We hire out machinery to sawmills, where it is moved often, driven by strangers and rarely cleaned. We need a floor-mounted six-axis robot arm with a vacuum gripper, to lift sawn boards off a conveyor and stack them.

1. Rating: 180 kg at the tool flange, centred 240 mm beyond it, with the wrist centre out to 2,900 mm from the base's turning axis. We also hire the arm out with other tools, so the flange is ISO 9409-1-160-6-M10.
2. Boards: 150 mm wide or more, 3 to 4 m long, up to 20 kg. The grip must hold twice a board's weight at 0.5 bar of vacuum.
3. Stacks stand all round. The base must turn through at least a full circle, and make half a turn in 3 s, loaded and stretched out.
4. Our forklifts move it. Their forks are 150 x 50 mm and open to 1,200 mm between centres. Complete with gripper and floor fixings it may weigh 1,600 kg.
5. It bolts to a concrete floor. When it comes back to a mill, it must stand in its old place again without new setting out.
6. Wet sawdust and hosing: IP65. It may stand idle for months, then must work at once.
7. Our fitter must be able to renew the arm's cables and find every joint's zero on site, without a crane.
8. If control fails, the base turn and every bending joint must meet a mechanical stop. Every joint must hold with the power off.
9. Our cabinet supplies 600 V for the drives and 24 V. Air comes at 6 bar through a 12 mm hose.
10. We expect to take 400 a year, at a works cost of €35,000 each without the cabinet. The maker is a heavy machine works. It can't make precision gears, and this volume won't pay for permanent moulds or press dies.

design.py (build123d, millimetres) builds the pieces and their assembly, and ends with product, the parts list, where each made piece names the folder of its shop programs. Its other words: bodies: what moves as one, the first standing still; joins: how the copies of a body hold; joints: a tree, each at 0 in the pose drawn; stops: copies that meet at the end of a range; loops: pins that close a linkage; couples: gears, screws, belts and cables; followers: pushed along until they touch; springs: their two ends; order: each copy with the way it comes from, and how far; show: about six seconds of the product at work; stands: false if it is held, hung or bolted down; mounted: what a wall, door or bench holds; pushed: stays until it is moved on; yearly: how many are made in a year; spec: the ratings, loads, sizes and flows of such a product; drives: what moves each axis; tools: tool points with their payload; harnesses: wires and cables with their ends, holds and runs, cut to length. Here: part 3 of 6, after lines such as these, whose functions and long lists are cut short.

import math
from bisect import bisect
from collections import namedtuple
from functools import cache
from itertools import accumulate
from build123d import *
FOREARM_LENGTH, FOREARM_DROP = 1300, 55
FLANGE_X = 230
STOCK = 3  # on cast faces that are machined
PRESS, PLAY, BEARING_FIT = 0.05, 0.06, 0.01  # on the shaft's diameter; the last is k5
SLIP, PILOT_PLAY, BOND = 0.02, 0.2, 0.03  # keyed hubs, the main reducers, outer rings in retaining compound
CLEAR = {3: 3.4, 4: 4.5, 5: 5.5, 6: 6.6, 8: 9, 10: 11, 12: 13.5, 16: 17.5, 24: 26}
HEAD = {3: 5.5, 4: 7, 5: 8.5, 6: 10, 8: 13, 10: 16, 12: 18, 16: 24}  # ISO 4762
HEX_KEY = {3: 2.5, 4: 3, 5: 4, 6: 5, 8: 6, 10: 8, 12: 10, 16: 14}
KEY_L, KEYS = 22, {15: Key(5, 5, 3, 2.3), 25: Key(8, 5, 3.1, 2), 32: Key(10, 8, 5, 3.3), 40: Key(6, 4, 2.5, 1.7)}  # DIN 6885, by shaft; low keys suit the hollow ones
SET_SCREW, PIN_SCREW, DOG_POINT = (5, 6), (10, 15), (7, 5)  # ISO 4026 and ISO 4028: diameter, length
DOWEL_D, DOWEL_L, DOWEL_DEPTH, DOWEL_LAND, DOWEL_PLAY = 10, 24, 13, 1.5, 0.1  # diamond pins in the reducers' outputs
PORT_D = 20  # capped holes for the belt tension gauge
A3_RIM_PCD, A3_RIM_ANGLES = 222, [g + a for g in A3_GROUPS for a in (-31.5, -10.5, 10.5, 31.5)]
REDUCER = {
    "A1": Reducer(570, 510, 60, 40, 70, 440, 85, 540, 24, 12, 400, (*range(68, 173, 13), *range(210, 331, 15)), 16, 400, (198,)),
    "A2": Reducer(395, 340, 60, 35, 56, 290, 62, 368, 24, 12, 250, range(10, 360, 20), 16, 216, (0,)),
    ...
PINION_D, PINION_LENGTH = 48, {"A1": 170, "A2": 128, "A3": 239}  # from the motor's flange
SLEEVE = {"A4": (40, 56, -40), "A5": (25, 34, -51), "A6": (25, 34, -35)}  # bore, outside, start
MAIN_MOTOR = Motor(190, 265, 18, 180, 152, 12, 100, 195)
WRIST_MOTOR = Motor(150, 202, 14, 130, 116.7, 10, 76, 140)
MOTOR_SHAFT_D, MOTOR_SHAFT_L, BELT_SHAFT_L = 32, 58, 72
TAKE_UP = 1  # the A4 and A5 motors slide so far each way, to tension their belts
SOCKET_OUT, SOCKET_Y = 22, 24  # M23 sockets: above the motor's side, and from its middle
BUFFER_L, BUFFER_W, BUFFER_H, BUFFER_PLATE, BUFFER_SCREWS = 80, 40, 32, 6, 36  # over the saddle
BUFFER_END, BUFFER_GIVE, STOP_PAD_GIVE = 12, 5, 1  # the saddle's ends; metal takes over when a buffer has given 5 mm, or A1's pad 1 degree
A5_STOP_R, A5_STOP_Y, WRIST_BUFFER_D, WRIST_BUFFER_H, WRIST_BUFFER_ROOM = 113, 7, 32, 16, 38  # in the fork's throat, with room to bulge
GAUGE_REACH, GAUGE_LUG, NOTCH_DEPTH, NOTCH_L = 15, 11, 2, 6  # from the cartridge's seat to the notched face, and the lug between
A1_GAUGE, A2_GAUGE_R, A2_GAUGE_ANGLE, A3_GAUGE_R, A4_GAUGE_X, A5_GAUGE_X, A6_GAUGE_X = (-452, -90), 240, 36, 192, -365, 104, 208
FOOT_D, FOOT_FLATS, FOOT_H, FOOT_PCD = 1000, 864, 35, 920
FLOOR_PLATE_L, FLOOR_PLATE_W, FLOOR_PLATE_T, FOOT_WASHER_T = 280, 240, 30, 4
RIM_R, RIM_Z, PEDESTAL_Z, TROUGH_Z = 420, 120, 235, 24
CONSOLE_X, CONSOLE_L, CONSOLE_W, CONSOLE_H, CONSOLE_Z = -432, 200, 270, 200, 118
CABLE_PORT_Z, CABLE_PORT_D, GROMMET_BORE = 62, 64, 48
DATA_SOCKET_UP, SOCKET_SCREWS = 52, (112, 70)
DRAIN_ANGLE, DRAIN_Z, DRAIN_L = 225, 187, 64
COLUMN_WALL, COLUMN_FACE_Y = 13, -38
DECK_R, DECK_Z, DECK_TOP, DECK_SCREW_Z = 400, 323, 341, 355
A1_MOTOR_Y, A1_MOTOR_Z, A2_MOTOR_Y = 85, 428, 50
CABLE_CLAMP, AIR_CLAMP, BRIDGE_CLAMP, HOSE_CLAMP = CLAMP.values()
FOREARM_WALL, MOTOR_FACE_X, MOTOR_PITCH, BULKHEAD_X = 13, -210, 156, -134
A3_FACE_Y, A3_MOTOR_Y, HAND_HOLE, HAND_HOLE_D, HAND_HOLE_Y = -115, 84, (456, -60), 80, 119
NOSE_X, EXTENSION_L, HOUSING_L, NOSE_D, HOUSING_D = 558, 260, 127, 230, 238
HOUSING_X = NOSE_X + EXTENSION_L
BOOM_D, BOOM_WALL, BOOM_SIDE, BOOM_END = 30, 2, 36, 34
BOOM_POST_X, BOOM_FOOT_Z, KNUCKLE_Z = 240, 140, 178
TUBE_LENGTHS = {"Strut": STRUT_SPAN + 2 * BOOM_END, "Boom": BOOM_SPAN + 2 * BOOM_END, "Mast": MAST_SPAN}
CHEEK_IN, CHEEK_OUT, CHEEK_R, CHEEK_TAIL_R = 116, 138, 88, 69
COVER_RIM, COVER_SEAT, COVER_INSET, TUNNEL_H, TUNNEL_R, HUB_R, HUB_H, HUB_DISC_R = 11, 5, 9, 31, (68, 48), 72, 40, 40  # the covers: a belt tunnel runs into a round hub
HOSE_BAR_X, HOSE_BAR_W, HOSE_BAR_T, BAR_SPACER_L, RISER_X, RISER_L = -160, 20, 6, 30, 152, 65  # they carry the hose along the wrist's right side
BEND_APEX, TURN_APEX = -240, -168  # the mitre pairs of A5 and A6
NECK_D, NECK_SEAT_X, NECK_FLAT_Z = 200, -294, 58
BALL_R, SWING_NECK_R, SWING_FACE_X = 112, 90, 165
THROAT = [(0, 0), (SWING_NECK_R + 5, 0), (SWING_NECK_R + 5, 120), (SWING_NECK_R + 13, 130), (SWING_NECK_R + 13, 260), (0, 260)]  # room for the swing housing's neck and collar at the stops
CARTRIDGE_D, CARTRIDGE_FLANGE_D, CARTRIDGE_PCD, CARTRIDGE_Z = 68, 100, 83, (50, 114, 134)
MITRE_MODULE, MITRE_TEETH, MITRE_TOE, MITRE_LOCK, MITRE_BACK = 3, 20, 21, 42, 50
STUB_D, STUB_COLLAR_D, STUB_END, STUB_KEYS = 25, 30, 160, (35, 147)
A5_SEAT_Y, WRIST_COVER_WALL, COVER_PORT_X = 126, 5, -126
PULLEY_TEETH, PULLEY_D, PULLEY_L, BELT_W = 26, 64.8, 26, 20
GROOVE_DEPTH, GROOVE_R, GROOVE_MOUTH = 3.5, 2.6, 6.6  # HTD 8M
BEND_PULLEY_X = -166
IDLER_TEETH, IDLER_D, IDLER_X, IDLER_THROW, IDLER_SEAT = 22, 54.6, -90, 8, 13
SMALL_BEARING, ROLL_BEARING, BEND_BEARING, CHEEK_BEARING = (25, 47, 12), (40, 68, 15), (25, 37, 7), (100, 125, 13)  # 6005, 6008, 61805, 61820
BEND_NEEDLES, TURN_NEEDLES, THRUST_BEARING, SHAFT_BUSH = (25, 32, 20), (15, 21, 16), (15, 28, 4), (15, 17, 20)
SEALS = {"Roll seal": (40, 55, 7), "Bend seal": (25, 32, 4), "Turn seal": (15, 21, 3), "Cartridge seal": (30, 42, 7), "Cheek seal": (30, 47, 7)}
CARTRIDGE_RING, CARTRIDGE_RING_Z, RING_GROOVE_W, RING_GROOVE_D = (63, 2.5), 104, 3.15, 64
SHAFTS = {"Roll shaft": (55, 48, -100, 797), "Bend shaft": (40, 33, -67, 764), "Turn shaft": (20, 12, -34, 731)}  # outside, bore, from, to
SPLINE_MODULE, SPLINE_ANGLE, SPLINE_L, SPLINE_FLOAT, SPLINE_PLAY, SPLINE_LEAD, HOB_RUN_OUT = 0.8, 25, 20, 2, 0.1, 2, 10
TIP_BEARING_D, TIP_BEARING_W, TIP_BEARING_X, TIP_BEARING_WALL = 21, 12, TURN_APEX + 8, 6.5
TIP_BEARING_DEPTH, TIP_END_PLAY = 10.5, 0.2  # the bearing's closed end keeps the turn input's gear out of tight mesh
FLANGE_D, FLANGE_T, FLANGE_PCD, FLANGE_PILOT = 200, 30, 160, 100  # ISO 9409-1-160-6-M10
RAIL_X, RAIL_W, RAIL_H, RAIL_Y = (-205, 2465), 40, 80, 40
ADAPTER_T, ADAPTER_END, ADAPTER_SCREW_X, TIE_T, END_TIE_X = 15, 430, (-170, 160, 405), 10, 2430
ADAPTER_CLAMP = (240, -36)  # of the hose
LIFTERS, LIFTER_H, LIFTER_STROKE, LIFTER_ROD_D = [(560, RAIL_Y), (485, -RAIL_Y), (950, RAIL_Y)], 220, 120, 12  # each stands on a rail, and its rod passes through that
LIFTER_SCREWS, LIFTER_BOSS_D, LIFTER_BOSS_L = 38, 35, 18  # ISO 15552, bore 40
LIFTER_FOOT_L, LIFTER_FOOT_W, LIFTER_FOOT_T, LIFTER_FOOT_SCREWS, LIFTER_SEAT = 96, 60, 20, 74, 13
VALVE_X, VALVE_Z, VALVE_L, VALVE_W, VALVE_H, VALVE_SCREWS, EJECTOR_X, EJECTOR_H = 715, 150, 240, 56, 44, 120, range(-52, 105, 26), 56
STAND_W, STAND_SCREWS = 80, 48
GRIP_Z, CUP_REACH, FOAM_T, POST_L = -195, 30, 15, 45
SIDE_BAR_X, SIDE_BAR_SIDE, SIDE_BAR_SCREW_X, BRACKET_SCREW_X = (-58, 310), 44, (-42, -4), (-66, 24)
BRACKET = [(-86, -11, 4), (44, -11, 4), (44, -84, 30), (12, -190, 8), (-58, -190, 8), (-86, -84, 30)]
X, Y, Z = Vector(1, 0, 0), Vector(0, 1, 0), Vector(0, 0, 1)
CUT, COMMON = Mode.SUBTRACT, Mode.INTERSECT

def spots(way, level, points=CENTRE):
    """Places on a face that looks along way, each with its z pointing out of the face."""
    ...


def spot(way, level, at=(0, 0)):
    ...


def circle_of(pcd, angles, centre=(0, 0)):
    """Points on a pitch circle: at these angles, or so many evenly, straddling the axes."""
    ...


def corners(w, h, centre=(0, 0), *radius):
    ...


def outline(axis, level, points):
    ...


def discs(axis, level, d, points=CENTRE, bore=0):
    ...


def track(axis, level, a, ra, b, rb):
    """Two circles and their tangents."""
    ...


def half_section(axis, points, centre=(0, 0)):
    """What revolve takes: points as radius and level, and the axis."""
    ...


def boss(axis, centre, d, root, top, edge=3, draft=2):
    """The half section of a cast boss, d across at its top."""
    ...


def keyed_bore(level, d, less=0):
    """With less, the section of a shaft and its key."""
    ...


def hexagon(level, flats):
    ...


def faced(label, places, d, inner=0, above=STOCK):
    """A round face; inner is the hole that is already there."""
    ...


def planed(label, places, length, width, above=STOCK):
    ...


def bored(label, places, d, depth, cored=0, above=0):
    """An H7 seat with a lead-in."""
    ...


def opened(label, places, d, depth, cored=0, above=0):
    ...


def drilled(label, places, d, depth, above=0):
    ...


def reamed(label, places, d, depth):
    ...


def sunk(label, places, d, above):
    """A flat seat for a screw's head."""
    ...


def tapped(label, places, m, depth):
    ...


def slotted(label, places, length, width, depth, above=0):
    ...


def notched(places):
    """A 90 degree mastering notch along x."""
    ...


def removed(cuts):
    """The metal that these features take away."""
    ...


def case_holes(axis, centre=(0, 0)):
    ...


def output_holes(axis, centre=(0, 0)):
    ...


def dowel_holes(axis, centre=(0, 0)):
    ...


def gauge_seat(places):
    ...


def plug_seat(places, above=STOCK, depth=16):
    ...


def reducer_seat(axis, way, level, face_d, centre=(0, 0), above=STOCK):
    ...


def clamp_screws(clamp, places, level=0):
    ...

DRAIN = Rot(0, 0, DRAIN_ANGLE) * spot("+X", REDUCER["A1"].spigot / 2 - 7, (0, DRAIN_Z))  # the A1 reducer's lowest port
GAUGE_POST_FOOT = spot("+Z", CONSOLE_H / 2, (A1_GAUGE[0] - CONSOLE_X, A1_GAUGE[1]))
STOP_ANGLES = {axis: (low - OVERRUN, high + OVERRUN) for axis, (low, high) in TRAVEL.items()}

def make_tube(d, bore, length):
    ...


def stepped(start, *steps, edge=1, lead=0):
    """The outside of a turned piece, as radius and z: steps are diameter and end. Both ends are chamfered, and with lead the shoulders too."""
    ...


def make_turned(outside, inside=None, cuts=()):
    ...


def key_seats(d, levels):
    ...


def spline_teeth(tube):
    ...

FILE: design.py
def spline_points(tube, play=0):
    """The outline of the involute spline that fits this tube; with play, that of the tube's socket."""
    teeth, angle = spline_teeth(tube), math.radians(SPLINE_ANGLE)
    pitch = SPLINE_MODULE * teeth / 2
    involute = lambda r: math.tan(a := math.acos(min(1, pitch * math.cos(angle) / r))) - a
    flank = [(r + play, (math.pi * SPLINE_MODULE / 2 + play) / 2 / pitch + involute(pitch) - involute(r)) for r in (pitch + k * SPLINE_MODULE for k in (-1.25, 0, 1))]
    tooth = [(r, -a) for r, a in flank] + flank[::-1]
    return [(r * math.cos(t), r * math.sin(t)) for k in range(teeth) for r, a in tooth for t in [a + k * math.tau / teeth]]


def sockets(tube):
    """From and to of the splines inside a tube; the front one takes up the tolerances of the arm's length."""
    _, _, start, end = SHAFTS[tube]
    return [(start, start + SPLINE_L), (end - SPLINE_L - SPLINE_FLOAT, end)]


def make_shaft(tube):
    d, bore, rear, front = SHAFTS[tube]
    with BuildPart() as shaft:
        add(make_turned([(d / 2, rear), (d / 2, front)], stepped(rear, (bore, front), edge=-SPLINE_LEAD)))
        for start, end in sockets(tube):
            extrude(outline("Z", start, spline_points(tube, SPLINE_PLAY)), end - start, Z, mode=CUT)
    return shaft.part


# The short shafts: outside, inside, size and places of the keys, the tube that their spline fits and where it starts
Spindle = namedtuple("Spindle", "outside inside d keys tube spline", defaults=(None, 0))
ROLL_HEAD, BEND_HEAD, TURN_HEAD = (SPLINE_MODULE * (spline_teeth(tube) + 2) for tube in SHAFTS)
ROLL_REAR, BEND_REAR, TURN_REAR = (start + SPLINE_L for *_, start, _ in SHAFTS.values())  # where the hubs end
ROLL_FRONT, BEND_FRONT, TURN_FRONT = (end - SPLINE_L for *_, end in SHAFTS.values())  # where the wrist's inputs begin
TURN_NECK, INPUT_BEARING_X = TURN_HEAD - 4.5 * SPLINE_MODULE - 0.1, HOUSING_X - 6
CARTRIDGE_SEAL_Z, A5_BEARING_Y = CARTRIDGE_Z[2] - 22, CHEEK_IN - 6
RUN, SEAT = STUB_D - SLIP, STUB_D + BEARING_FIT
SPINDLES = {
    "Roll hub": Spindle(stepped(BULKHEAD_X - PULLEY_L, (40 - SLIP, BULKHEAD_X), (40 + BEARING_FIT, BULKHEAD_X + 15), (46, ROLL_REAR - SPLINE_L), (ROLL_HEAD, ROLL_REAR)),
                        stepped(BULKHEAD_X - PULLEY_L, (32, BULKHEAD_X - PULLEY_L + 20), (29, ROLL_REAR - 8), (34, ROLL_REAR - 7), (37 + BOND, ROLL_REAR), edge=-0.5),
                        40, [BULKHEAD_X - PULLEY_L / 2], "Roll shaft", ROLL_REAR - SPLINE_L),
    "Bend hub": Spindle(stepped(BEND_PULLEY_X - PULLEY_L, (RUN, ROLL_REAR - 7), (SEAT, ROLL_REAR), (28, BEND_REAR - SPLINE_L), (BEND_HEAD, BEND_REAR)),
                        stepped(BEND_PULLEY_X - PULLEY_L, (16, BEND_REAR - 16), (21, BEND_REAR), edge=-0.5), 25, [BEND_PULLEY_X - PULLEY_L / 2], "Bend shaft", BEND_REAR - SPLINE_L),
    "Turn hub": Spindle(stepped(MOTOR_FACE_X - 25, (15, TURN_REAR - SPLINE_L - HOB_RUN_OUT), (TURN_NECK, TURN_REAR - SPLINE_L), (TURN_HEAD, TURN_REAR)),
                        None, 15, [MOTOR_FACE_X - 9], "Turn shaft", TURN_REAR - SPLINE_L),
    "Roll input": Spindle(stepped(ROLL_FRONT, (ROLL_HEAD, ROLL_FRONT + SPLINE_L), (46, INPUT_BEARING_X), (40 + BEARING_FIT, INPUT_BEARING_X + 15), (40 - SLIP, 945)),
                          stepped(ROLL_FRONT, (37 + BOND, ROLL_FRONT + 7), (32, ROLL_FRONT + 13), (29, 945), edge=-0.5), 40, [925], "Roll shaft", ROLL_FRONT),
    "Bend input": Spindle(stepped(BEND_FRONT, (BEND_HEAD, BEND_FRONT + SPLINE_L), (28, ROLL_FRONT), (SEAT, ROLL_FRONT + 7), (RUN, BEND_END := FOREARM_LENGTH + BEND_APEX - MITRE_TOE)),
                          stepped(BEND_FRONT, (21, BEND_FRONT + 19), (16, BEND_END - 20), (17, BEND_END), edge=-0.5), 25, [BEND_END - 14], "Bend shaft", BEND_FRONT),
    "Turn input": Spindle(stepped(TURN_FRONT, (TURN_HEAD, TURN_FRONT + SPLINE_L), (TURN_NECK, TURN_FRONT + SPLINE_L + HOB_RUN_OUT),
                                  (15, FOREARM_LENGTH + TIP_BEARING_X + TIP_BEARING_DEPTH - TIP_END_PLAY)),
                          None, 15, [FOREARM_LENGTH + TURN_APEX - STUB_KEYS[0]], "Turn shaft", TURN_FRONT),
    "Stub shaft": Spindle(stepped(MITRE_TOE, (RUN, CARTRIDGE_Z[0]), (SEAT, CARTRIDGE_Z[0] + 12), (STUB_COLLAR_D, CARTRIDGE_Z[2] - 12), (SEAT, CARTRIDGE_Z[2]), (RUN, STUB_END), lead=0.8),
                          None, STUB_D, STUB_KEYS),
    "A5 input shaft": Spindle(stepped(MITRE_TOE, (RUN, A5_BEARING_Y), (SEAT, A5_BEARING_Y + 12), (STUB_COLLAR_D, STUB_END - PULLEY_L), (RUN, STUB_END), lead=0.8), None, STUB_D, STUB_KEYS),
    "A6 input shaft": Spindle(stepped(MITRE_TOE, (RUN, MITRE_BACK), (SEAT, MITRE_BACK + 12), (STUB_COLLAR_D, SWING_FACE_X + SLEEVE["A6"][2]), (RUN, STUB_END), lead=0.8), None, STUB_D, STUB_KEYS)}


def make_spindle(name):
    s = SPINDLES[name]
    with BuildPart() as spindle:
        add(make_turned(s.outside, s.inside, key_seats(s.d, s.keys)))
        if s.tube:
            extrude(discs("Z", s.spline, 60) - outline("Z", s.spline, spline_points(s.tube)), SPLINE_L, Z, mode=CUT)
    return spindle.part


def hub_lock(bore, z=PULLEY_L - BELT_W / 2):
    """Where a hub's set screw meets the shaft, a quarter turn from the key."""
    return spot("+Y", bore / 2, (0, z))


GAUGE_POST_H = DECK_Z + GAUGE_LUG - GAUGE_REACH - CONSOLE_Z - GAUGE_POST_FOOT.position.Z
GAUGE_POST = stepped(-18, (12, -5), (9.4, 0), (24, GAUGE_POST_H), edge=1.5)
GAUGE_POST_CUTS = [drilled("tommy bar hole", spots("+X", 12, [(0, 20)]), 6, 25)]


def make_gauge_post():
    """The notch of A1 is a cone in its top, which is the same however far the post screws in."""
    return make_turned(GAUGE_POST, [(0, GAUGE_POST[0][1]), (0, GAUGE_POST_H - NOTCH_DEPTH), (NOTCH_DEPTH, GAUGE_POST_H)], GAUGE_POST_CUTS)


BOOM_POST = stepped(-24, (16, -5), (13, 0), (BOOM_D, KNUCKLE_Z - BOOM_FOOT_Z + BOOM_END), edge=1.5)
BOOM_POST_CUTS = [drilled("tommy bar hole", spots("+X", BOOM_D / 2, [(0, 30)]), 8, BOOM_D + 1)]


def make_boom_post():
    return make_turned(BOOM_POST, cuts=BOOM_POST_CUTS)


def make_boom_tube(name):
    return make_tube(BOOM_D, BOOM_D - 2 * BOOM_WALL, TUBE_LENGTHS[name])


# ---------------------------------------------------------------- wrist

FORK_FACE_X = HOUSING_X + HOUSING_L + REDUCER["A4"].face - FOREARM_LENGTH
A5_FACE_Y = CHEEK_IN - REDUCER["A5"].face
CARTRIDGE_HOLES = circle_of(CARTRIDGE_PCD, 4)
WRIST_COVER_HOLES = [*circle_of(2 * (CHEEK_R - COVER_INSET), (-85, -30, 30, 85)), *circle_of(2 * (CHEEK_TAIL_R - COVER_INSET), (95, 150, 210, 265), (BEND_APEX, 0)),
                     *((x, side * (CHEEK_R - COVER_INSET - x / BEND_APEX * (CHEEK_R - CHEEK_TAIL_R))) for x in (-80, HOSE_BAR_X) for side in (-1, 1))]
HOSE_BAR_HOLES = [(0, y) for _, y in WRIST_COVER_HOLES[-2:]]
IDLERS = [spot(way, side * CHEEK_OUT, (IDLER_X, 0)) * Pos(0, (PULLEY_D - IDLER_D) / 2 + IDLER_THROW) for way, side in (("+Y", 1), ("-Y", -1))]
FORK_PLUGS = [spot(way, side * (NECK_FLAT_Z - 3), (-200, 0)) for way, side in (("+Z", 1), ("-Z", -1))]  # the mitre gears share the oil of A4
A5_NOTCH_Y = GAUGE_REACH - GAUGE_LUG - CHEEK_IN
A5_BUFFERS = [Rot(0, angle, 0) * spot(way, side * (SWING_NECK_R + WRIST_BUFFER_H), (A5_STOP_R, A5_STOP_Y)) for angle, way, side in zip(STOP_ANGLES["A5"], ("-Z", "+Z"), (1, -1))]
FORK_GAUGES = [spot("-Y", -HOUSING_D / 2 - GAUGE_REACH, (A4_GAUGE_X, 0)), spot("-Y", A5_NOTCH_Y - GAUGE_REACH, (A5_GAUGE_X, 0))]


def cartridge_seat(way, x=0):
    place = spot(way, int(way[0] + "1") * CARTRIDGE_Z[1], (x, 0))
    return [bored("cartridge seat", [place], CARTRIDGE_D, 96, 58), tapped("cartridge screws", [place * Pos(*p) for p in CARTRIDGE_HOLES], 6, 15)]


FORK_CUTS = [
    planed("cover faces", spots("+Y", CHEEK_OUT, [(-110, 0)]) + spots("-Y", -CHEEK_OUT, [(-110, 0)]), 410, 184),
    opened("cartridge recesses", [spot("+Y", CHEEK_OUT, (BEND_APEX, 0)), spot("-Y", -CHEEK_OUT, (TURN_APEX, 0))], CARTRIDGE_FLANGE_D + 1, CHEEK_OUT - CARTRIDGE_Z[1], 58),
    *cartridge_seat("+Y", BEND_APEX), *cartridge_seat("-Y", TURN_APEX),
    sunk("A5 screw seats", spots("+Y", A5_SEAT_Y, output_holes("A5")), 22, CHEEK_OUT - A5_SEAT_Y),
    drilled("A5 output screws", spots("+Y", A5_SEAT_Y, output_holes("A5")), CLEAR[10], 15),
    bored("A5 pilot", spots("+Y", CHEEK_OUT), SMALL_BEARING[1] + BOND, 27),  # the input's bearing stands half in here and half in the reducer, and centres it
    reamed("A5 dowel", spots("+Y", CHEEK_OUT, dowel_holes("A5")), DOWEL_D, 26),
    opened("A6 cartridge hole", spots("-Y", -CHEEK_OUT), 118, 24, 106),
    bored("A5 bearing seat", spots("-Y", -CHEEK_OUT), 125 + BOND, 17, 116),
    tapped("cover screws", spots("+Y", CHEEK_OUT, WRIST_COVER_HOLES) + spots("-Y", -CHEEK_OUT, WRIST_COVER_HOLES), 6, 14),
    tapped("idler screws", IDLERS, 8, 14),
    reamed("turn shaft bearing", spots("-X", TIP_BEARING_X), TIP_BEARING_D, TIP_BEARING_W),
    faced("flange rim", spots("-X", FORK_FACE_X - 3), NECK_D + 10, 70),
    faced("A4 output seat", spots("-X", FORK_FACE_X), REDUCER["A4"].out_d, 70),
    drilled("A4 output screws", spots("-X", FORK_FACE_X, output_holes("A4")), CLEAR[10], 22),
    reamed("A4 dowel", spots("-X", FORK_FACE_X, dowel_holes("A4")), DOWEL_D, DOWEL_DEPTH),
    *(cut for way, side in (("+Z", 1), ("-Z", -1)) for cut in (
        slotted("A5 output face", [spot(way, -side, (0, CHEEK_IN - 9))], 190, 18, 0, CHEEK_R),
        slotted("A4 screw seats", [spot(way, side * (NECK_FLAT_Z - 2), (NECK_SEAT_X + 9, 0)) * Rot(0, 0, 90)], 146, 18, 0, 44))),
    *plug_seat(FORK_PLUGS, depth=23), *gauge_seat(FORK_GAUGES)]
FORK_SLOPE_CUTS = [sunk("buffer seat", A5_BUFFERS, WRIST_BUFFER_ROOM, WRIST_BUFFER_H)]


def make_throat():
    with BuildPart() as throat:
        revolve(*half_section("X", THROAT))
    return throat.part


@cache
def fork_casting():
    with BuildPart() as fork:
        extrude(track("Y", -CHEEK_OUT - STOCK, (0, 0), CHEEK_R, (BEND_APEX, 0), CHEEK_TAIL_R), 2 * (CHEEK_OUT + STOCK), Y)
        revolve(*half_section("X", [(0, FORK_FACE_X - 6), (NECK_D / 2, FORK_FACE_X - 6), (NECK_D / 2, -270, 60), (84, -190), (0, -190)]))
        for side in (-1, 1):  # room for the driver on the A4 screws
            extrude(outline("X", NECK_SEAT_X + STOCK, [(-62, side * NECK_FLAT_Z, 6), (62, side * NECK_FLAT_Z, 6), (120, side * 112), (-120, side * 112)]), 200, X, mode=CUT)
        for angle in STOP_ANGLES["A5"]:
            add(Rot(0, angle, 0) * make_throat(), mode=CUT)
        revolve(*half_section("X", [(0, NECK_SEAT_X), (NECK_D / 2, NECK_SEAT_X), (NECK_D / 2, NECK_SEAT_X + STOCK + 0.5), (0, NECK_SEAT_X + 3 * STOCK)]))  # draft
        revolve(*half_section("Y", [(0, -CHEEK_IN), (72, -CHEEK_IN), (BALL_R + 6, -55, 60), (BALL_R + 6, CHEEK_IN + 2, 5), (0, CHEEK_IN + 2)]), mode=CUT)
        extrude(outline("Y", -CHEEK_IN, [(-20, 0), (-100, 110), (100, 110), (100, -110), (-100, -110)]), 2 * CHEEK_IN + 2, Y, mode=CUT)
        extrude(discs("Y", CHEEK_IN - STOCK, 156), 10, Y)
        for gauge, root in zip(FORK_GAUGES, (70, -34)):
            extrude(gauge * track("Z", 2, (0, 0), 14, (root, 0), 26), GAUGE_LUG + 2, Y)
        revolve(*half_section("X", [(0, -330), (37, -330), (37, TURN_APEX + 8, 20), (0, TURN_APEX + 8)]), mode=CUT)
        extrude(discs("Y", 0, 60, [(BEND_APEX, 0)]), 150, Y, mode=CUT)
        extrude(discs("Y", -TIP_BEARING_D / 2 - TIP_BEARING_WALL, 60, [(TURN_APEX, 0)]), 150, -Y, mode=CUT)  # ends short of the tip bearing's seat
        extrude(discs("Y", 0, 108), 150, -Y, mode=CUT)
        extrude(discs("Y", 48, 52, [(-157, 0)]), 100, Y, mode=CUT)  # lightening pockets
        extrude(outline("Y", -48, corners(60, 76, (-258, 0), 26)), 100, -Y, mode=CUT)
    return fork.part


def make_fork():
    with BuildPart() as fork:
        add(fork_casting())
        add(removed(FORK_CUTS + FORK_SLOPE_CUTS), mode=CUT)
    return fork.part


WRIST_COVER_SEATS = spots("+Z", COVER_SEAT, WRIST_COVER_HOLES)

WRIST_COVER_CUTS = [planed("joint face", spots("-Z", 0, [(-110, 0)]), 410, 184),
                    sunk("screw seats", WRIST_COVER_SEATS, 11, COVER_RIM - COVER_SEAT), drilled("screw holes", WRIST_COVER_SEATS, CLEAR[6], COVER_SEAT + 1),
                    drilled("belt port", spots("+Z", TUNNEL_H, [(COVER_PORT_X, 0)]), PORT_D, WRIST_COVER_WALL + 1)]


def cover_room(wall=WRIST_COVER_WALL):
    with BuildPart() as room:
        extrude(track("Z", -STOCK, (0, 0), TUNNEL_R[0] - wall, (BEND_APEX, 0), TUNNEL_R[1] - wall), TUNNEL_H + STOCK - wall, Z, taper=6)
        fillet(room.edges().group_by(Axis.Z)[-1], 4)
        revolve(*half_section("Z", [(0, -STOCK), (HUB_R - wall, -STOCK), (HUB_R - wall - 2, HUB_H - wall - 2, 3), (0, HUB_H - wall - 2)]))
    return room.part


@cache
def wrist_cover_casting():
    with BuildPart() as tunnel:
        extrude(track("Z", COVER_RIM - 1, (0, 0), TUNNEL_R[0], (BEND_APEX, 0), TUNNEL_R[1]), TUNNEL_H - COVER_RIM + 1, Z, taper=6)
        fillet(tunnel.edges().group_by(Axis.Z)[-1], 11)
    with BuildPart() as cover:
        extrude(track("Z", -STOCK, (0, 0), CHEEK_R, (BEND_APEX, 0), CHEEK_TAIL_R), COVER_RIM + STOCK, Z, taper=2)
        fillet(cover.edges().group_by(Axis.Z)[-1], 2)
        add(tunnel.part)
        revolve(*half_section("Z", [(0, 1), (HUB_R + 0.5, 1), (HUB_R - 1.5, HUB_H, 6), (HUB_DISC_R + 2, HUB_H), (HUB_DISC_R, HUB_H - 2), (0, HUB_H - 2)]))
        add(cover_room(), mode=CUT)
    return cover.part


def make_wrist_cover():
    with BuildPart() as cover:
        add(wrist_cover_casting())
        add(removed(WRIST_COVER_CUTS), mode=CUT)
    return cover.part


HOSE_BAR_CUTS = [tapped("clamp screws", clamp_screws(HOSE_CLAMP, spots("+Z", HOSE_BAR_T)), 6, HOSE_BAR_T + 2)]
RISER_CUTS = [drilled("screw holes", clamp_screws(HOSE_CLAMP, [spot("+Z", RISER_L), spot("-Z", 0)]), CLEAR[6], RISER_L / 2 + 1)]
RISER_SECTION = (20, 50)


def make_hose_bar(cuts=HOSE_BAR_CUTS):
    """It stands on two of the right cover's screws."""
    with BuildPart() as bar:
        extrude(track("Z", 0, HOSE_BAR_HOLES[0], HOSE_BAR_W / 2, HOSE_BAR_HOLES[1], HOSE_BAR_W / 2), HOSE_BAR_T, Z)
        extrude(discs("Z", 0, CLEAR[6], HOSE_BAR_HOLES), HOSE_BAR_T, Z, mode=CUT)
        if cuts:
            add(removed(cuts), mode=CUT)
    return bar.part


def make_hose_riser():
    with BuildPart() as riser:
        extrude(outline("Z", 0, corners(*RISER_SECTION)), RISER_L, Z)
        add(removed(RISER_CUTS), mode=CUT)
    return riser.part


RISER_SEAT = spot("-Y", -CHEEK_IN, (RISER_X, 0))
SWING_PLUGS = [spot("+Z", BALL_R - 4), spot("-Z", 4 - BALL_R)]
A5_NOTCH, SWING_GAUGE = spot("-Y", A5_NOTCH_Y, (A5_GAUGE_X, 0)), spot("-Y", -FLANGE_D / 2 - GAUGE_REACH, (A6_GAUGE_X, 0))
SWING_CUTS = [*reducer_seat("A5", "+Y", A5_FACE_Y, 231),
              *reducer_seat("A6", "+X", SWING_FACE_X, 204),
              bored("A6 shaft bearing", spots("+X", 70), 47 + BOND, 22),
              faced("cartridge face", spots("-Y", -CARTRIDGE_Z[1]), 118, 58, 2 * STOCK),
              *cartridge_seat("-Y"),
              sunk("notch pad", [A5_NOTCH], 26, STOCK), notched([A5_NOTCH]),
              slotted("riser seat", [RISER_SEAT * Rot(0, 0, 90)], 76, 26, 0, STOCK), tapped("riser screws", clamp_screws(HOSE_CLAMP, [RISER_SEAT]), 6, 12),
              *gauge_seat([SWING_GAUGE]), *plug_seat(SWING_PLUGS, 4, 24)]


@cache
def swing_casting():
    with BuildPart() as room:
        revolve(*half_section("Y", [(0, -101), (100, -101, 72), (100, 16), (87, 30), (87, 100), (0, 100)]))
        extrude(discs("X", 0, 142), 180, X)
        extrude(outline("Y", 36, corners(42, 200, (111, 0))), 60, Y, mode=CUT)
        revolve(*boss("Y", (0, 0), 92, -120, -52, 4, 6), mode=CUT)
        extrude(track("X", 50, (0, 0), 34, (-110, 0), 44), 20, X, mode=CUT)  # web for the A6 shaft's bearing
        for plug in SWING_PLUGS:
            extrude(plug * discs("Z", -20, 34), 30, Plane(plug).z_dir, mode=CUT)
    with BuildPart() as swing:
        revolve(*half_section("Y", [(0, -BALL_R), (BALL_R, -BALL_R, 82), (BALL_R, 100), (0, 100)]))
        revolve(*half_section("X", [(0, 0), (SWING_NECK_R, 0), (SWING_NECK_R, 132, 10), (96, 142, 6), (96, SWING_FACE_X + STOCK), (0, SWING_FACE_X + STOCK)]))
        revolve(*half_section("Y", [(0, A5_FACE_Y + STOCK), (116, A5_FACE_Y + STOCK), (124, 120), (0, 120)]), mode=CUT)
        revolve(*boss("Y", (0, 0), 108, -96, -CARTRIDGE_Z[1] - STOCK, 2, 10))
        revolve(*boss("Y", (A5_GAUGE_X, 0), 20, -84, A5_NOTCH_Y - STOCK, 1))
        back, front = SWING_GAUGE.position.Y - 2, SWING_GAUGE.position.Y + GAUGE_LUG
        finger = [(122, -84), (150, back, 10), (A6_GAUGE_X + 13, back, 2), (A6_GAUGE_X + 13, front, 2), (SWING_FACE_X - 2, front, 3), (SWING_FACE_X - 2, -84)]
        extrude(outline("Z", 0, finger), 13, both=True)  # reaches over the flange
        extrude(RISER_SEAT * outline("Z", STOCK, corners(22, 56, (0, 0), 8)), CHEEK_IN + STOCK - 80, Y)
        add(room.part, mode=CUT)
        extrude(discs("Y", -40, 60), 90, -Y, mode=CUT)
    return swing.part


def make_swing_housing():
    with BuildPart() as swing:
        add(swing_casting())
        add(removed(SWING_CUTS), mode=CUT)
    return swing.part


CARTRIDGE_OUTSIDE = stepped(CARTRIDGE_Z[0], (CARTRIDGE_D - PLAY, CARTRIDGE_RING_Z), (RING_GROOVE_D, CARTRIDGE_RING_Z + RING_GROOVE_W),
                            (CARTRIDGE_D - PLAY, CARTRIDGE_Z[1]), (CARTRIDGE_FLANGE_D + BEARING_FIT, CARTRIDGE_Z[2]))
CARTRIDGE_INSIDE = stepped(CARTRIDGE_Z[0], (47 + BOND, CARTRIDGE_Z[0] + 12), (39, CARTRIDGE_SEAL_Z), (SEALS["Cartridge seal"][1], CARTRIDGE_Z[2] - 12), (47 + BOND, CARTRIDGE_Z[2]), edge=-0.5)
CARTRIDGE_SEATS = spots("+Z", CARTRIDGE_Z[2] - 7, CARTRIDGE_HOLES)
CARTRIDGE_CUTS = [sunk("screw seats", CARTRIDGE_SEATS, 11, 7), drilled("screw holes", CARTRIDGE_SEATS, CLEAR[6], 14)]


def make_cartridge():
    return make_turned(CARTRIDGE_OUTSIDE, CARTRIDGE_INSIDE, CARTRIDGE_CUTS)


SPACERS = {"Bend spacer": (STUB_D, BEND_APEX - MITRE_BACK - FORK_FACE_X),  # bore, length; they lead the mitre gears' thrust to the bearings
           "Turn spacer": (THRUST_BEARING[0], TURN_APEX - MITRE_BACK - (BEND_APEX - MITRE_TOE) - THRUST_BEARING[2])}


def spacer_profile(name):
    bore, length = SPACERS[name]
    return stepped(0, (bore + 6, length), edge=0.3), stepped(0, (bore + 0.1, length), edge=-0.5)


def make_spacer(name):
    return make_turned(*spacer_profile(name))


TOOL_HOLES = circle_of(FLANGE_PCD, range(0, 360, 60))
TOOL_PIN = circle_of(FLANGE_PCD, [90])
FLANGE_OUTSIDE = stepped(0, (FLANGE_D - 10, 12), (FLANGE_D, FLANGE_T + 3))
FLANGE_INSIDE = stepped(0, (FLANGE_PILOT, 8), (44, FLANGE_T), (REDUCER["A6"].out_d, FLANGE_T + 3), edge=-0.5)
FLANGE_SEATS = spots("-Z", 19, [(y, x) for x, y in output_holes("A6")])
FLANGE_CUTS = [sunk("screw seats", FLANGE_SEATS, 18, 11), drilled("screw holes", FLANGE_SEATS, CLEAR[10], 12),
               tapped("tool screws", spots("-Z", 0, TOOL_HOLES), 10, 18), reamed("pin hole", spots("-Z", 0, TOOL_PIN), 10, 12),
               reamed("dowels", spots("-Z", 8, [(y, x) for x, y in dowel_holes("A6")]), DOWEL_D, FLANGE_T - 7),
               notched([spot("-Y", -FLANGE_D / 2, (0, FLANGE_X - A6_GAUGE_X)) * Rot(0, 0, 90)])]


def make_tool_flange():
    return make_turned(FLANGE_OUTSIDE, FLANGE_INSIDE, FLANGE_CUTS)


# ---------------------------------------------------------------- gripper

RAIL_SLOT = [(-4, 0), (-4, 4), (-8, 4), (-8, 9), (-5, 12), (5, 12), (8, 9), (8, 4), (4, 4), (4, 0)]  # 8 mm T-slot: across, deep
RAIL_HALF = [(RAIL_W / 2, -RAIL_H / 2), *((RAIL_W / 2 - deep, z + across) for z in (-20, 20) for across, deep in RAIL_SLOT),
             (RAIL_W / 2, RAIL_H / 2), *((-across, RAIL_H / 2 - deep) for across, deep in RAIL_SLOT)]
RAIL_OUTLINE = RAIL_HALF + [(-y, -z) for y, z in RAIL_HALF]
RAIL_VOIDS = [corners(34, 18), corners(9, 9, (0, 19)), corners(9, 9, (0, -19))]
RAIL_SCREWS = [(0, -RAIL_Y), (0, RAIL_Y)]
ADAPTER_HOLES = [(x, y) for x in ADAPTER_SCREW_X for _, y in RAIL_SCREWS]
ADAPTER_CLAMP_SEAT = spot("+Z", ADAPTER_T, ADAPTER_CLAMP)
ADAPTER_CUTS = [bored("centring recess", spots("+Z", ADAPTER_T), FLANGE_PILOT, 5, 58), reamed("pin hole", spots("+Z", ADAPTER_T, TOOL_PIN), 10, 10.5),
                drilled("tool screws", spots("+Z", ADAPTER_T, TOOL_HOLES), CLEAR[10], ADAPTER_T + 1), drilled("rail screws", spots("+Z", ADAPTER_T, ADAPTER_HOLES), CLEAR[8], ADAPTER_T + 1),
                tapped("clamp screws", clamp_screws(HOSE_CLAMP, [ADAPTER_CLAMP_SEAT]), 6, 11)]
RAILS = {"Right rail": -RAIL_Y, "Left rail": RAIL_Y}
LIFTER_FOOT_HOLES = [(side * LIFTER_FOOT_SCREWS / 2, 0) for side in (-1, 1)]
LIFTER_SEATS = spots("-Z", LIFTER_FOOT_T - LIFTER_SEAT, corners(LIFTER_SCREWS, LIFTER_SCREWS))
LIFTER_FOOT_CUTS = [opened("boss hole", spots("-Z", 0), LIFTER_BOSS_D + 1, LIFTER_FOOT_T + 1), drilled("rail screws", spots("-Z", 0, LIFTER_FOOT_HOLES), CLEAR[8], LIFTER_FOOT_T + 1),
                    sunk("screw seats", LIFTER_SEATS, 11, LIFTER_FOOT_T - LIFTER_SEAT), drilled("lifter screws", LIFTER_SEATS, CLEAR[6], LIFTER_SEAT + 1)]
SIDE_SLOT_Z, SIDE_BAR_Z = (-RAIL_H / 4, -3 * RAIL_H / 4), GRIP_Z + SIDE_BAR_SIDE / 2 + 4
BRACKET_HOLES, SIDE_BAR_HOLES = [(x, z) for x in BRACKET_SCREW_X for z in SIDE_SLOT_Z], [(x, SIDE_BAR_Z) for x in SIDE_BAR_SCREW_X]
STAND_HOLES = [(side * STAND_SCREWS / 2, z) for side in (-1, 1) for z in SIDE_SLOT_Z]
VALVE_HOLES = [(side * VALVE_SCREWS / 2, VALVE_Z + VALVE_H / 2) for side in (-1, 1)]
RING_OUTSIDE, RING_INSIDE = stepped(0, (FLANGE_PILOT - PLAY, 12.8)), stepped(0, (80, 12.8), edge=-0.5)
POST_OUTSIDE, POST_INSIDE = stepped(0, (24, POST_L), edge=0.5), [(CLEAR[10] / 2, 0), (CLEAR[10] / 2, POST_L)]


def rail_cuts(name):
    return [drilled("ways for the lifters' rods", spots("+Z", RAIL_H / 2, [(x, 0) for x, y in LIFTERS if y == RAILS[name]]), CLEAR[LIFTER_ROD_D], RAIL_H)]


def make_rail(name):
    with BuildPart() as rail:
        extrude(outline("X", RAIL_X[0], RAIL_OUTLINE), RAIL_X[1] - RAIL_X[0], X)
        for void in RAIL_VOIDS:
            extrude(outline("X", RAIL_X[0], void), RAIL_X[1] - RAIL_X[0], X, mode=CUT)
        add(removed(rail_cuts(name)), mode=CUT)
    return rail.part


def make_adapter_plate(cuts=ADAPTER_CUTS):
    with BuildPart() as plate:
        with BuildSketch():
            with Locations(((RAIL_X[0] + ADAPTER_END) / 2, 0)):
                RectangleRounded(ADAPTER_END - RAIL_X[0], 2 * RAIL_Y + RAIL_W + 10, 6)
            Circle(FLANGE_D / 2)
            Circle(30, mode=CUT)
        extrude(amount=ADAPTER_T)
        if cuts:
            add(removed(cuts), mode=CUT)
    return plate.part


def make_centring_ring():
    return make_turned(RING_OUTSIDE, RING_INSIDE)


def make_tie_plate():
    with BuildPart() as plate:
        with BuildSketch():
            RectangleRounded(70, 2 * RAIL_Y + RAIL_W, 5)
            Circle(CLEAR[10] / 2, mode=CUT)
            with Locations(*RAIL_SCREWS):
                Circle(CLEAR[8] / 2, mode=CUT)
        extrude(amount=TIE_T)
    return plate.part


def make_lifter_foot(cuts=LIFTER_FOOT_CUTS):
    with BuildPart() as foot:
        extrude(outline("Z", 0, corners(LIFTER_FOOT_L, LIFTER_FOOT_W)), LIFTER_FOOT_T, Z)
        if cuts:
            add(removed(cuts), mode=CUT)
    return foot.part


def make_side_plate(points, holes):
    with BuildPart() as plate:
        extrude(outline("Z", 0, points), TIE_T, Z)
        extrude(discs("Z", 0, CLEAR[8], holes), TIE_T, Z, mode=CUT)
    return plate.part


def make_side_bracket():
    return make_side_plate(BRACKET, BRACKET_HOLES + SIDE_BAR_HOLES)


def make_valve_stand():
    half = [(STAND_W / 2, -RAIL_H + 4, 6), (STAND_W / 2, VALVE_Z - 50, 30), (VALVE_SCREWS / 2 + 20, VALVE_Z, 20), (VALVE_SCREWS / 2 + 20, VALVE_Z + VALVE_H, 6)]
    return make_side_plate(half + [(-x, *rest) for x, *rest in half[::-1]], STAND_HOLES + VALVE_HOLES)


def make_pad_post():
    return make_turned(POST_OUTSIDE, POST_INSIDE)


# ---------------------------------------------------------------- bought parts

@cache
def make_cap_screw(m, length):
    with BuildPart() as screw:
        revolve(*half_section("Z", [(0, -length), *stepped(-length, (m, 0), (HEAD[m], m), edge=0.6), (0, m)]))
        extrude(hexagon(m, HEX_KEY[m]), 0.55 * m, -Z, mode=CUT)
    return screw.part


def make_hexagon_part(flats, high, below=(0, 0), above=(0, 0), bore=0):
    """A nut, bolt, plug or fitting: a hexagon on z = 0, and what stands below and above it, as diameter and length."""
    with BuildPart() as part:
        extrude(hexagon(0, flats), high, Z)
        for (d, length), level, way in ((below, 0, -Z), (above, high, Z)):
            if d:
                extrude(discs("Z", level, d), length, way)
        if bore:
            extrude(discs("Z", -below[1], bore), below[1] + high + above[1], Z, mode=CUT)
    return part.part


def make_set_screw(m, length):
    with BuildPart() as screw:
        add(make_turned(stepped(-length, (m, 0), edge=0.6)))
        extrude(hexagon(0, m / 2), 0.45 * m, -Z, mode=CUT)
    return screw.part


def make_pin_screw():
    with BuildPart() as screw:
        add(make_set_screw(*PIN_SCREW))
        extrude(discs("Z", -PIN_SCREW[1], DOG_POINT[0]), DOG_POINT[1], -Z)
    return screw.part


def make_diamond_pin():
    """Its head bears only across x, so that it sets the angle; along x it floats 0.27 each way, and leaves the centring to the pilot."""
    half = [(DOWEL_LAND / 2, -DOWEL_D / 2), (DOWEL_D / 3, 0), (DOWEL_LAND / 2, DOWEL_D / 2)]
    with BuildPart() as pin:
        add(make_turned(stepped(0, (DOWEL_D, DOWEL_L))))
        extrude(discs("Z", DOWEL_DEPTH, DOWEL_D + 1, bore=DOWEL_D - DOWEL_PLAY), DOWEL_L, Z, mode=CUT)
        for side in (-1, 1):
            extrude(outline("Z", DOWEL_DEPTH, [(side * x, y) for x, y in half + [(DOWEL_D, DOWEL_D / 2), (DOWEL_D, -DOWEL_D / 2)]]), DOWEL_L, Z, mode=CUT)
    return pin.part


def make_oil_plug():
    with BuildPart() as plug:
        add(make_turned(stepped(-12, (16, 0), (21, 3), edge=0.6)))
        extrude(hexagon(3, 8), 7.5, -Z, mode=CUT)
    return plug.part


def make_drain_pipe():
    with BuildPart() as pipe:
        add(make_hexagon_part(19, DRAIN_L, (16, 12), bore=10))
        extrude(discs("Z", DRAIN_L, 16), 16, -Z, mode=CUT)
    return pipe.part


def make_gauge_cartridge():
    """Its spring keeps the pin 1 mm clear; the probe pushes it down into the notch. Body and pin are one solid"""
    with BuildPart() as cartridge:
        add(make_hexagon_part(17, 8, (8, 10), (16, 16)))
        revolve(*half_section("Z", [(0, 1 - GAUGE_REACH), (2, 4 - GAUGE_REACH), (2, 0), (0, 0)]))
    return cartridge.part


def make_foot_bolt():
    return make_hexagon_part(36, 15, (24, FOOT_H + FLOOR_PLATE_T))


def make_anchor_bolt():
    return make_hexagon_part(24, 15, (16, FLOOR_PLATE_T), (16, 8))  # its length in the floor is left off


def octagon(level, side, corner, radius=4):
    w = side / 2
    return outline("Z", level, [(i * a, i * b, radius) for i in (1, -1) for a, b in ((w, corner - w), (w, w - corner), (w - corner, w), (corner - w, w))])


def rotor_outside(motor, gap=0):
    """Front journal, magnet pack, brake disc and resolver."""
    n = motor.length
    return stepped(-4, (36 + gap / 10, 30 - gap), (motor.rotor + gap, n - 95 + gap), (36 + gap / 10, n - 70 - gap), (motor.rotor + 10 + gap, n - 60 + gap), (30 + gap, n - 25 + gap), edge=0.01)[1:-1]


def motor_sockets(motor):
    """Power, then resolver; the plugs come out toward the flange."""
    return spots("-Z", motor.socket_z, [(motor.side / 2 + SOCKET_OUT, side * SOCKET_Y) for side in (-1, 1)])


def make_stator(motor):
    side, n = motor.side, motor.length
    corner = side - motor.bolts + 1.3 * motor.m
    with BuildPart() as stator:
        extrude(outline("Z", 0, corners(side, side, (0, 0), 24)), motor.flange, Z)
        extrude(discs("Z", 0, motor.spigot - PLAY), 4, -Z)
        chamfer(stator.edges().group_by(Axis.Z)[0], 0.8)
        extrude(octagon(motor.flange, side - 4, corner), n - 85 - motor.flange, Z)
        extrude(octagon(n - 85, side, corner), 62, Z)
        loft([octagon(n - 23, side - 4, corner), octagon(n - 4, side - 30, corner - 8)])
        revolve(*boss("Z", (0, 0), 36, n - 4, n + 8, 2))  # cap over the shaft's end
        for z in (motor.flange + 24, n - 56):  # seams of the end shield and the brake
            extrude(octagon(z, side + 2, corner) - octagon(z, side - 7, corner), 1.5, Z, mode=CUT)
        cover_screws = circle_of(side - 26, 4)
        extrude(discs("Z", n - 18, 14, cover_screws), 18, Z, mode=CUT)
        extrude(discs("Z", n - 18, HEAD[5], cover_screws), 5, Z)
        for socket in motor_sockets(motor):
            extrude(socket * outline("Z", -52, corners(44, 28, (-8, 0), 5)), 30, -Z)
            extrude(socket * discs("Z", 0, 26), 24, Z)
        extrude(discs("Z", 0, motor.m + 2 * TAKE_UP, corners(motor.bolts, motor.bolts)), motor.flange, Z, mode=CUT)
        room = rotor_outside(motor, 1)
        revolve(*half_section("Z", [(0, -5), (room[0][0], -5), *room[1:], (0, room[-1][1])]), mode=CUT)
    return stator.part


def make_main_rotor():
    with BuildPart() as rotor:
        add(make_turned(rotor_outside(MAIN_MOTOR)))
        extrude(discs("Z", 0, MOTOR_SHAFT_D), MOTOR_SHAFT_L, -Z)
        extrude(keyed_bore(-12, MOTOR_SHAFT_D, 0.3), 42, -Z)
    return rotor.part


def make_wrist_rotor():
    with BuildPart() as rotor:
        add(make_turned(rotor_outside(WRIST_MOTOR)))
        extrude(keyed_bore(-4, 15), 29, Z, mode=CUT)
    return rotor.part


def make_belt_rotor():
    with BuildPart() as rotor:
        add(make_turned(rotor_outside(WRIST_MOTOR)))
        extrude(discs("Z", 0, STUB_D), BELT_SHAFT_L, -Z)
        extrude(keyed_bore(-12, STUB_D, 0.1), BELT_SHAFT_L - 16, -Z)
    return rotor.part


def make_belt_wheel(d, teeth, flanged):
    """Its belt lies from z = 0 up, in grooves with a round root and a flared mouth."""
    root, spare = d / 2 - GROOVE_DEPTH, 0.5 * flanged
    with BuildSketch() as groove:
        with BuildLine():
            arc = CenterArc((root + GROOVE_R, 0), GROOVE_R, 100, 160)
            lips = [TangentArc(arc @ end, (d / 2, side * GROOVE_MOUTH / 2), tangent=(arc % end) * -side) for end, side in ((0, 1), (1, -1))]
            Line(lips[0] @ 1, lips[1] @ 1)
        make_face()
    with BuildPart() as wheel:
        with BuildSketch(Plane.XY.offset(-spare)):
            Circle(d / 2)
            with PolarLocations(0, teeth, 180 / teeth):
                add(groove.sketch, mode=CUT)
        extrude(amount=BELT_W + 2 * spare)
        if flanged:
            extrude(discs("Z", -spare, d + 6), 1, -Z)
            extrude(discs("Z", BELT_W + spare, d + 6), 1, Z)
    return wheel.part


def make_pulley(bore, flanged=False):
    """The hub's small step bears on the bearing's inner ring."""
    with BuildPart() as pulley:
        add(Pos(0, 0, PULLEY_L - BELT_W) * make_belt_wheel(PULLEY_D, PULLEY_TEETH, flanged))
        extrude(discs("Z", 0, bore + 6.5), 1, Z)
        extrude(discs("Z", 1, bore + 14), PULLEY_L - BELT_W, Z)
        extrude(keyed_bore(0, bore), PULLEY_L + 2, Z, mode=CUT)
        extrude(hub_lock(bore) * discs("Z", -1, SET_SCREW[0]), PULLEY_D / 2, Y, mode=CUT)
    return pulley.part


def make_idler():
    """Turned about its screw, it lifts one run of the belt by up to twice its throw. Wheel and eccentric are one solid"""
    with BuildPart() as idler:
        add(Pos(0, -IDLER_THROW, STUB_END - BELT_W - CHEEK_OUT) * make_belt_wheel(IDLER_D, IDLER_TEETH, True))
        extrude(discs("Z", 0, 32, [(0, -IDLER_THROW)]), 2, Z)
        extrude(discs("Z", 0, CLEAR[8]), IDLER_SEAT, Z, mode=CUT)
        extrude(discs("Z", IDLER_SEAT, HEAD[8] + 1), 12, Z, mode=CUT)
        extrude(Pos(0, -2 * IDLER_THROW) * hexagon(IDLER_SEAT, 6), 12, Z, mode=CUT)
    return idler.part


def carrier_outside(r, gap=0):
    """The carrier's two flanges run in the main bearings, with the case's ring of pins between them."""
    d = r.out_d - PLAY
    return [(d / 2 + gap, -r.back), (d / 2 + gap, 14 - r.back + gap), (d / 2 - 8 + gap, 14 - r.back + gap), (d / 2 - 8 + gap, 8 - gap), (d / 2 + gap, 8 - gap)]


def make_reducer_case(axis):
    r = REDUCER[axis]
    inside = carrier_outside(r, 0.05)
    pilot = [(r.spigot - PLAY, 0)] if axis in SLEEVE else [(r.spigot - 12, -20), (r.spigot - PILOT_PLAY, 0)]  # the oil passes behind it
    with BuildPart() as case:
        add(make_turned(stepped(-r.back, *pilot, (r.od, r.flange), (r.spigot, r.nose)), inside + [(inside[-1][0], r.nose)]))
        extrude(discs("Z", 0, CLEAR[r.m], case_holes(axis)), r.flange, Z, mode=CUT)
        if axis == "A1":
            port = Pos(0, 0, -PEDESTAL_Z) * DRAIN
            add(removed([sunk("drain seat", [port], 23, 1), drilled("drain port", [port], 16, 14)]), mode=CUT)
    return case.part


def input_outside(axis, gap=0):
    """The input gear, in the reducer's own frame."""
    if axis in SLEEVE:
        _, d, start = SLEEVE[axis]
        return stepped(start - gap, (d + gap, -gap), (d + 10 + gap, 8 + gap), (d + gap, 15 + gap), edge=0.5)
    face = {"A1": A1_MOTOR_Z - PEDESTAL_Z, "A2": COLUMN_FACE_Y - A2_MOTOR_Y, "A3": A3_FACE_Y - A3_MOTOR_Y}[axis]
    start, end = sorted(face - math.copysign(length, face) for length in (8, PINION_LENGTH[axis]))
    return stepped(start - gap, (PINION_D + gap, 25 - gap), (PINION_D + 12 + gap, 37 + gap), (PINION_D + gap, end + gap), edge=0.5)


def make_reducer_output(axis):
    r = REDUCER[axis]
    outside, room = carrier_outside(r), input_outside(axis, 0.1)
    with BuildPart() as output:
        add(make_turned(outside + [(outside[-1][0], r.face - 1), (outside[-1][0] - 1, r.face)]))
        revolve(*half_section("Z", [(0, room[0][1]), *room, (0, room[-1][1])], (0, A1_MOTOR_Y * (axis == "A1"))), mode=CUT)
        extrude(discs("Z", r.face, r.out_m, output_holes(axis)), 2.2 * r.out_m, -Z, mode=CUT)
        extrude(discs("Z", r.face, DOWEL_D, dowel_holes(axis)), DOWEL_DEPTH, -Z, mode=CUT)
        if axis == "A3":
            extrude(discs("Z", r.face, 10, circle_of(A3_RIM_PCD, A3_RIM_ANGLES)), 22, -Z, mode=CUT)
        if axis in ("A4", "A5"):
            extrude(discs("Z", r.face, SMALL_BEARING[1] + BOND), SMALL_BEARING[2] if axis == "A4" else CHEEK_IN - A5_BEARING_Y, -Z, mode=CUT)
            extrude(discs("Z", r.face, 33), r.face, -Z, mode=CUT)
    return output.part


def make_reducer_input(axis):
    outside = input_outside(axis)
    start, end = outside[0][1], outside[-1][1]
    with BuildPart() as gear:
        add(make_turned(outside))
        if axis in SLEEVE:
            extrude(keyed_bore(start, SLEEVE[axis][0]), end - start, Z, mode=CUT)
        else:
            extrude(keyed_bore(end - 52 if axis == "A1" else start, MOTOR_SHAFT_D), 52, Z, mode=CUT)
    return gear.part


def raceway(bore, outside, width, gap=0):
    """Where a bearing's two rings part. The row of balls is drawn as a band on the inner ring"""
    land, balls = (bore + share * (outside - bore) + 2 * gap for share in (0.32, 0.6))
    return stepped(0, (land, width / 3 - gap), (balls, 2 * width / 3 + gap), (land, width), edge=0)[1:-1]


def make_inner_ring(bore, outside, width):
    return make_turned(raceway(bore, outside, width), [(bore / 2, 0), (bore / 2, width)])


def make_outer_ring(bore, outside, width):
    return make_turned([(outside / 2, 0), (outside / 2, width)], raceway(bore, outside, width, 0.05))


def make_bush(bore, outside, width, tight=2 * BEARING_FIT):
    """A plain bush, or a needle bearing drawn as one."""
    return make_tube(outside + tight, bore + 2 * SLIP, width)


def make_lip_seal(bore, outside, width):
    """The lip, at z = 0, faces the oil."""
    lip, rim = bore / 2 - 0.3, outside / 2 + 0.15
    with BuildPart() as seal:
        revolve(*half_section("Z", [(lip, 0), (lip + 1, 0), (lip + 1.6, 0.6 * width), (rim - 1, 0.6 * width), (rim - 1, 0), (rim, 0), (rim, width), (lip + 0.8, width), (lip, 0.3 * width)]))
    return seal.part


def make_o_ring(bore, cord):
    with BuildPart() as ring:
        Torus((bore + cord) / 2, cord / 2)
    return ring.part


def make_tip_bearing():
    return make_turned(stepped(0, (TIP_BEARING_D + 3 * BEARING_FIT, TIP_BEARING_W), edge=0.5), [(7.5 + PLAY / 2, 0), (7.5 + PLAY / 2, TIP_BEARING_DEPTH), (0, TIP_BEARING_DEPTH), (0, TIP_BEARING_W)])


def make_grommet():
    return make_turned(stepped(-9, (CABLE_PORT_D + 2, 0), (CABLE_PORT_D + 8, 3)), [(GROMMET_BORE / 2, -9), (GROMMET_BORE / 2, 3)])


def make_cap(d, depth):
    return make_turned(stepped(-depth, (1.025 * d, 0), (d + 5, 2), edge=0.5), [(d / 2 - 3, -depth), (d / 2 - 3, -1), (0, -1), (0, 2)])


def make_key(size):
    with BuildPart() as key:
        with BuildSketch(Plane.XY.offset(-size.seat)):
            SlotOverall(KEY_L, size.width)
        extrude(amount=size.height)
    return key.part


def make_mitre_gear(bore):
    """Straight teeth, with the cone's apex at the origin."""
    cone, virtual = MITRE_MODULE * MITRE_TEETH / math.sqrt(2), MITRE_TEETH * math.sqrt(2)
    involute = lambda r: math.tan(a := math.acos(min(1, cone * math.cos(math.radians(20)) / r))) - a
    flank = []
    for high in (-1.25 * MITRE_MODULE, -0.6 * MITRE_MODULE, 0.2 * MITRE_MODULE, MITRE_MODULE):
        half = (cone + high) * (math.pi / 2 / virtual + involute(cone) - involute(cone + high)) - 0.08
        lean = math.pi / 4 + math.atan(high / cone)
        flank.append((math.tan(lean), half / (math.hypot(cone, high) * math.sin(lean))))
    tooth = [(r, -a) for r, a in flank] + flank[::-1]
    teeth = [(r * math.cos(t), r * math.sin(t)) for k in range(MITRE_TEETH) for r, a in tooth for t in [a + k * math.tau / MITRE_TEETH]]
    with BuildPart() as gear:
        loft([outline("Z", z, [(z * x, z * y) for x, y in teeth]) for z in (18, MITRE_BACK + 1)], ruled=True)
        revolve(*half_section("Z", [(0, MITRE_TOE), (22, MITRE_TOE), (23.5, 19.5), (33, 27), (26, 34), (19, 34), (19, MITRE_BACK - 1),
                                    (15.5, MITRE_BACK - 1), (15.5, MITRE_BACK), (0, MITRE_BACK)]), mode=COMMON)
        extrude(keyed_bore(18, bore), MITRE_BACK, Z, mode=CUT)
        extrude(hub_lock(bore, MITRE_LOCK) * discs("Z", -1, SET_SCREW[0]), 14, Y, mode=CUT)
    return gear.part


def make_belt(centres):
    with BuildPart() as belt:  # the teeth are left off
        extrude(track("Z", 0, (0, 0), PULLEY_D / 2 + 2.6, (centres, 0), PULLEY_D / 2 + 2.6), BELT_W, Z)
        extrude(track("Z", 0, (0, 0), PULLEY_D / 2, (centres, 0), PULLEY_D / 2), BELT_W, Z, mode=CUT)
    return belt.part


def clamp_bore(clamp):
    """Its z lies along the conduit."""
    return spot("+Y", 0, (clamp.beside, clamp.rise)) if clamp.beside else spot("+X", 0, (0, clamp.rise))


def make_clamp(clamp):
    with BuildPart() as holder:
        with BuildSketch():
            SlotOverall(clamp.width, clamp.length, rotation=90)
        extrude(amount=16)
        if clamp.beside:
            extrude(outline("Y", 0, [(0, 4), (clamp.beside / 2, 4), (clamp.beside, clamp.rise), (clamp.beside / 4, clamp.rise), (0, 16)]), clamp.length / 2 - 2, both=True)
        extrude(clamp_bore(clamp) * discs("Z", 0, clamp.bore + 7), clamp.length / 2 - 1, both=True)
        extrude(clamp_bore(clamp) * discs("Z", 0, clamp.bore), clamp.length, both=True, mode=CUT)
        extrude(discs("Z", 0, CLEAR[6], [(0, side * clamp.screws / 2) for side in (-1, 1)]), 16, Z, mode=CUT)
    return holder.part


def make_buffer():
    holes = [(side * BUFFER_SCREWS / 2, 0) for side in (-1, 1)]
    with BuildPart() as buffer:
        extrude(outline("Z", 0, corners(BUFFER_L - 2 * BUFFER_END - 2, BUFFER_W, (0, 0), 4)), BUFFER_H - BUFFER_PLATE, Z)
        chamfer(buffer.edges().group_by(Axis.Z)[-1], 1.5)
        extrude(discs("Z", 0, CLEAR[6], holes), BUFFER_PLATE, Z, mode=CUT)
        extrude(discs("Z", BUFFER_PLATE, HEAD[6] + 1, holes), BUFFER_H, Z, mode=CUT)
    return buffer.part


def make_motor_socket():
    """A heavy-duty panel housing with six plug-in modules behind it."""
    with BuildPart() as socket:
        extrude(outline("Z", 0, corners(124, 82, (0, 0), 6)), 5, Z)
        extrude(outline("Z", -16, corners(96, 60, (0, 0), 4)), 46, Z)
        extrude(outline("Z", 14, corners(86, 50, (0, 0), 3)), 16, Z, mode=CUT)
        extrude(discs("Z", 0, CLEAR[4], corners(*SOCKET_SCREWS)), 5, Z, mode=CUT)
    return socket.part
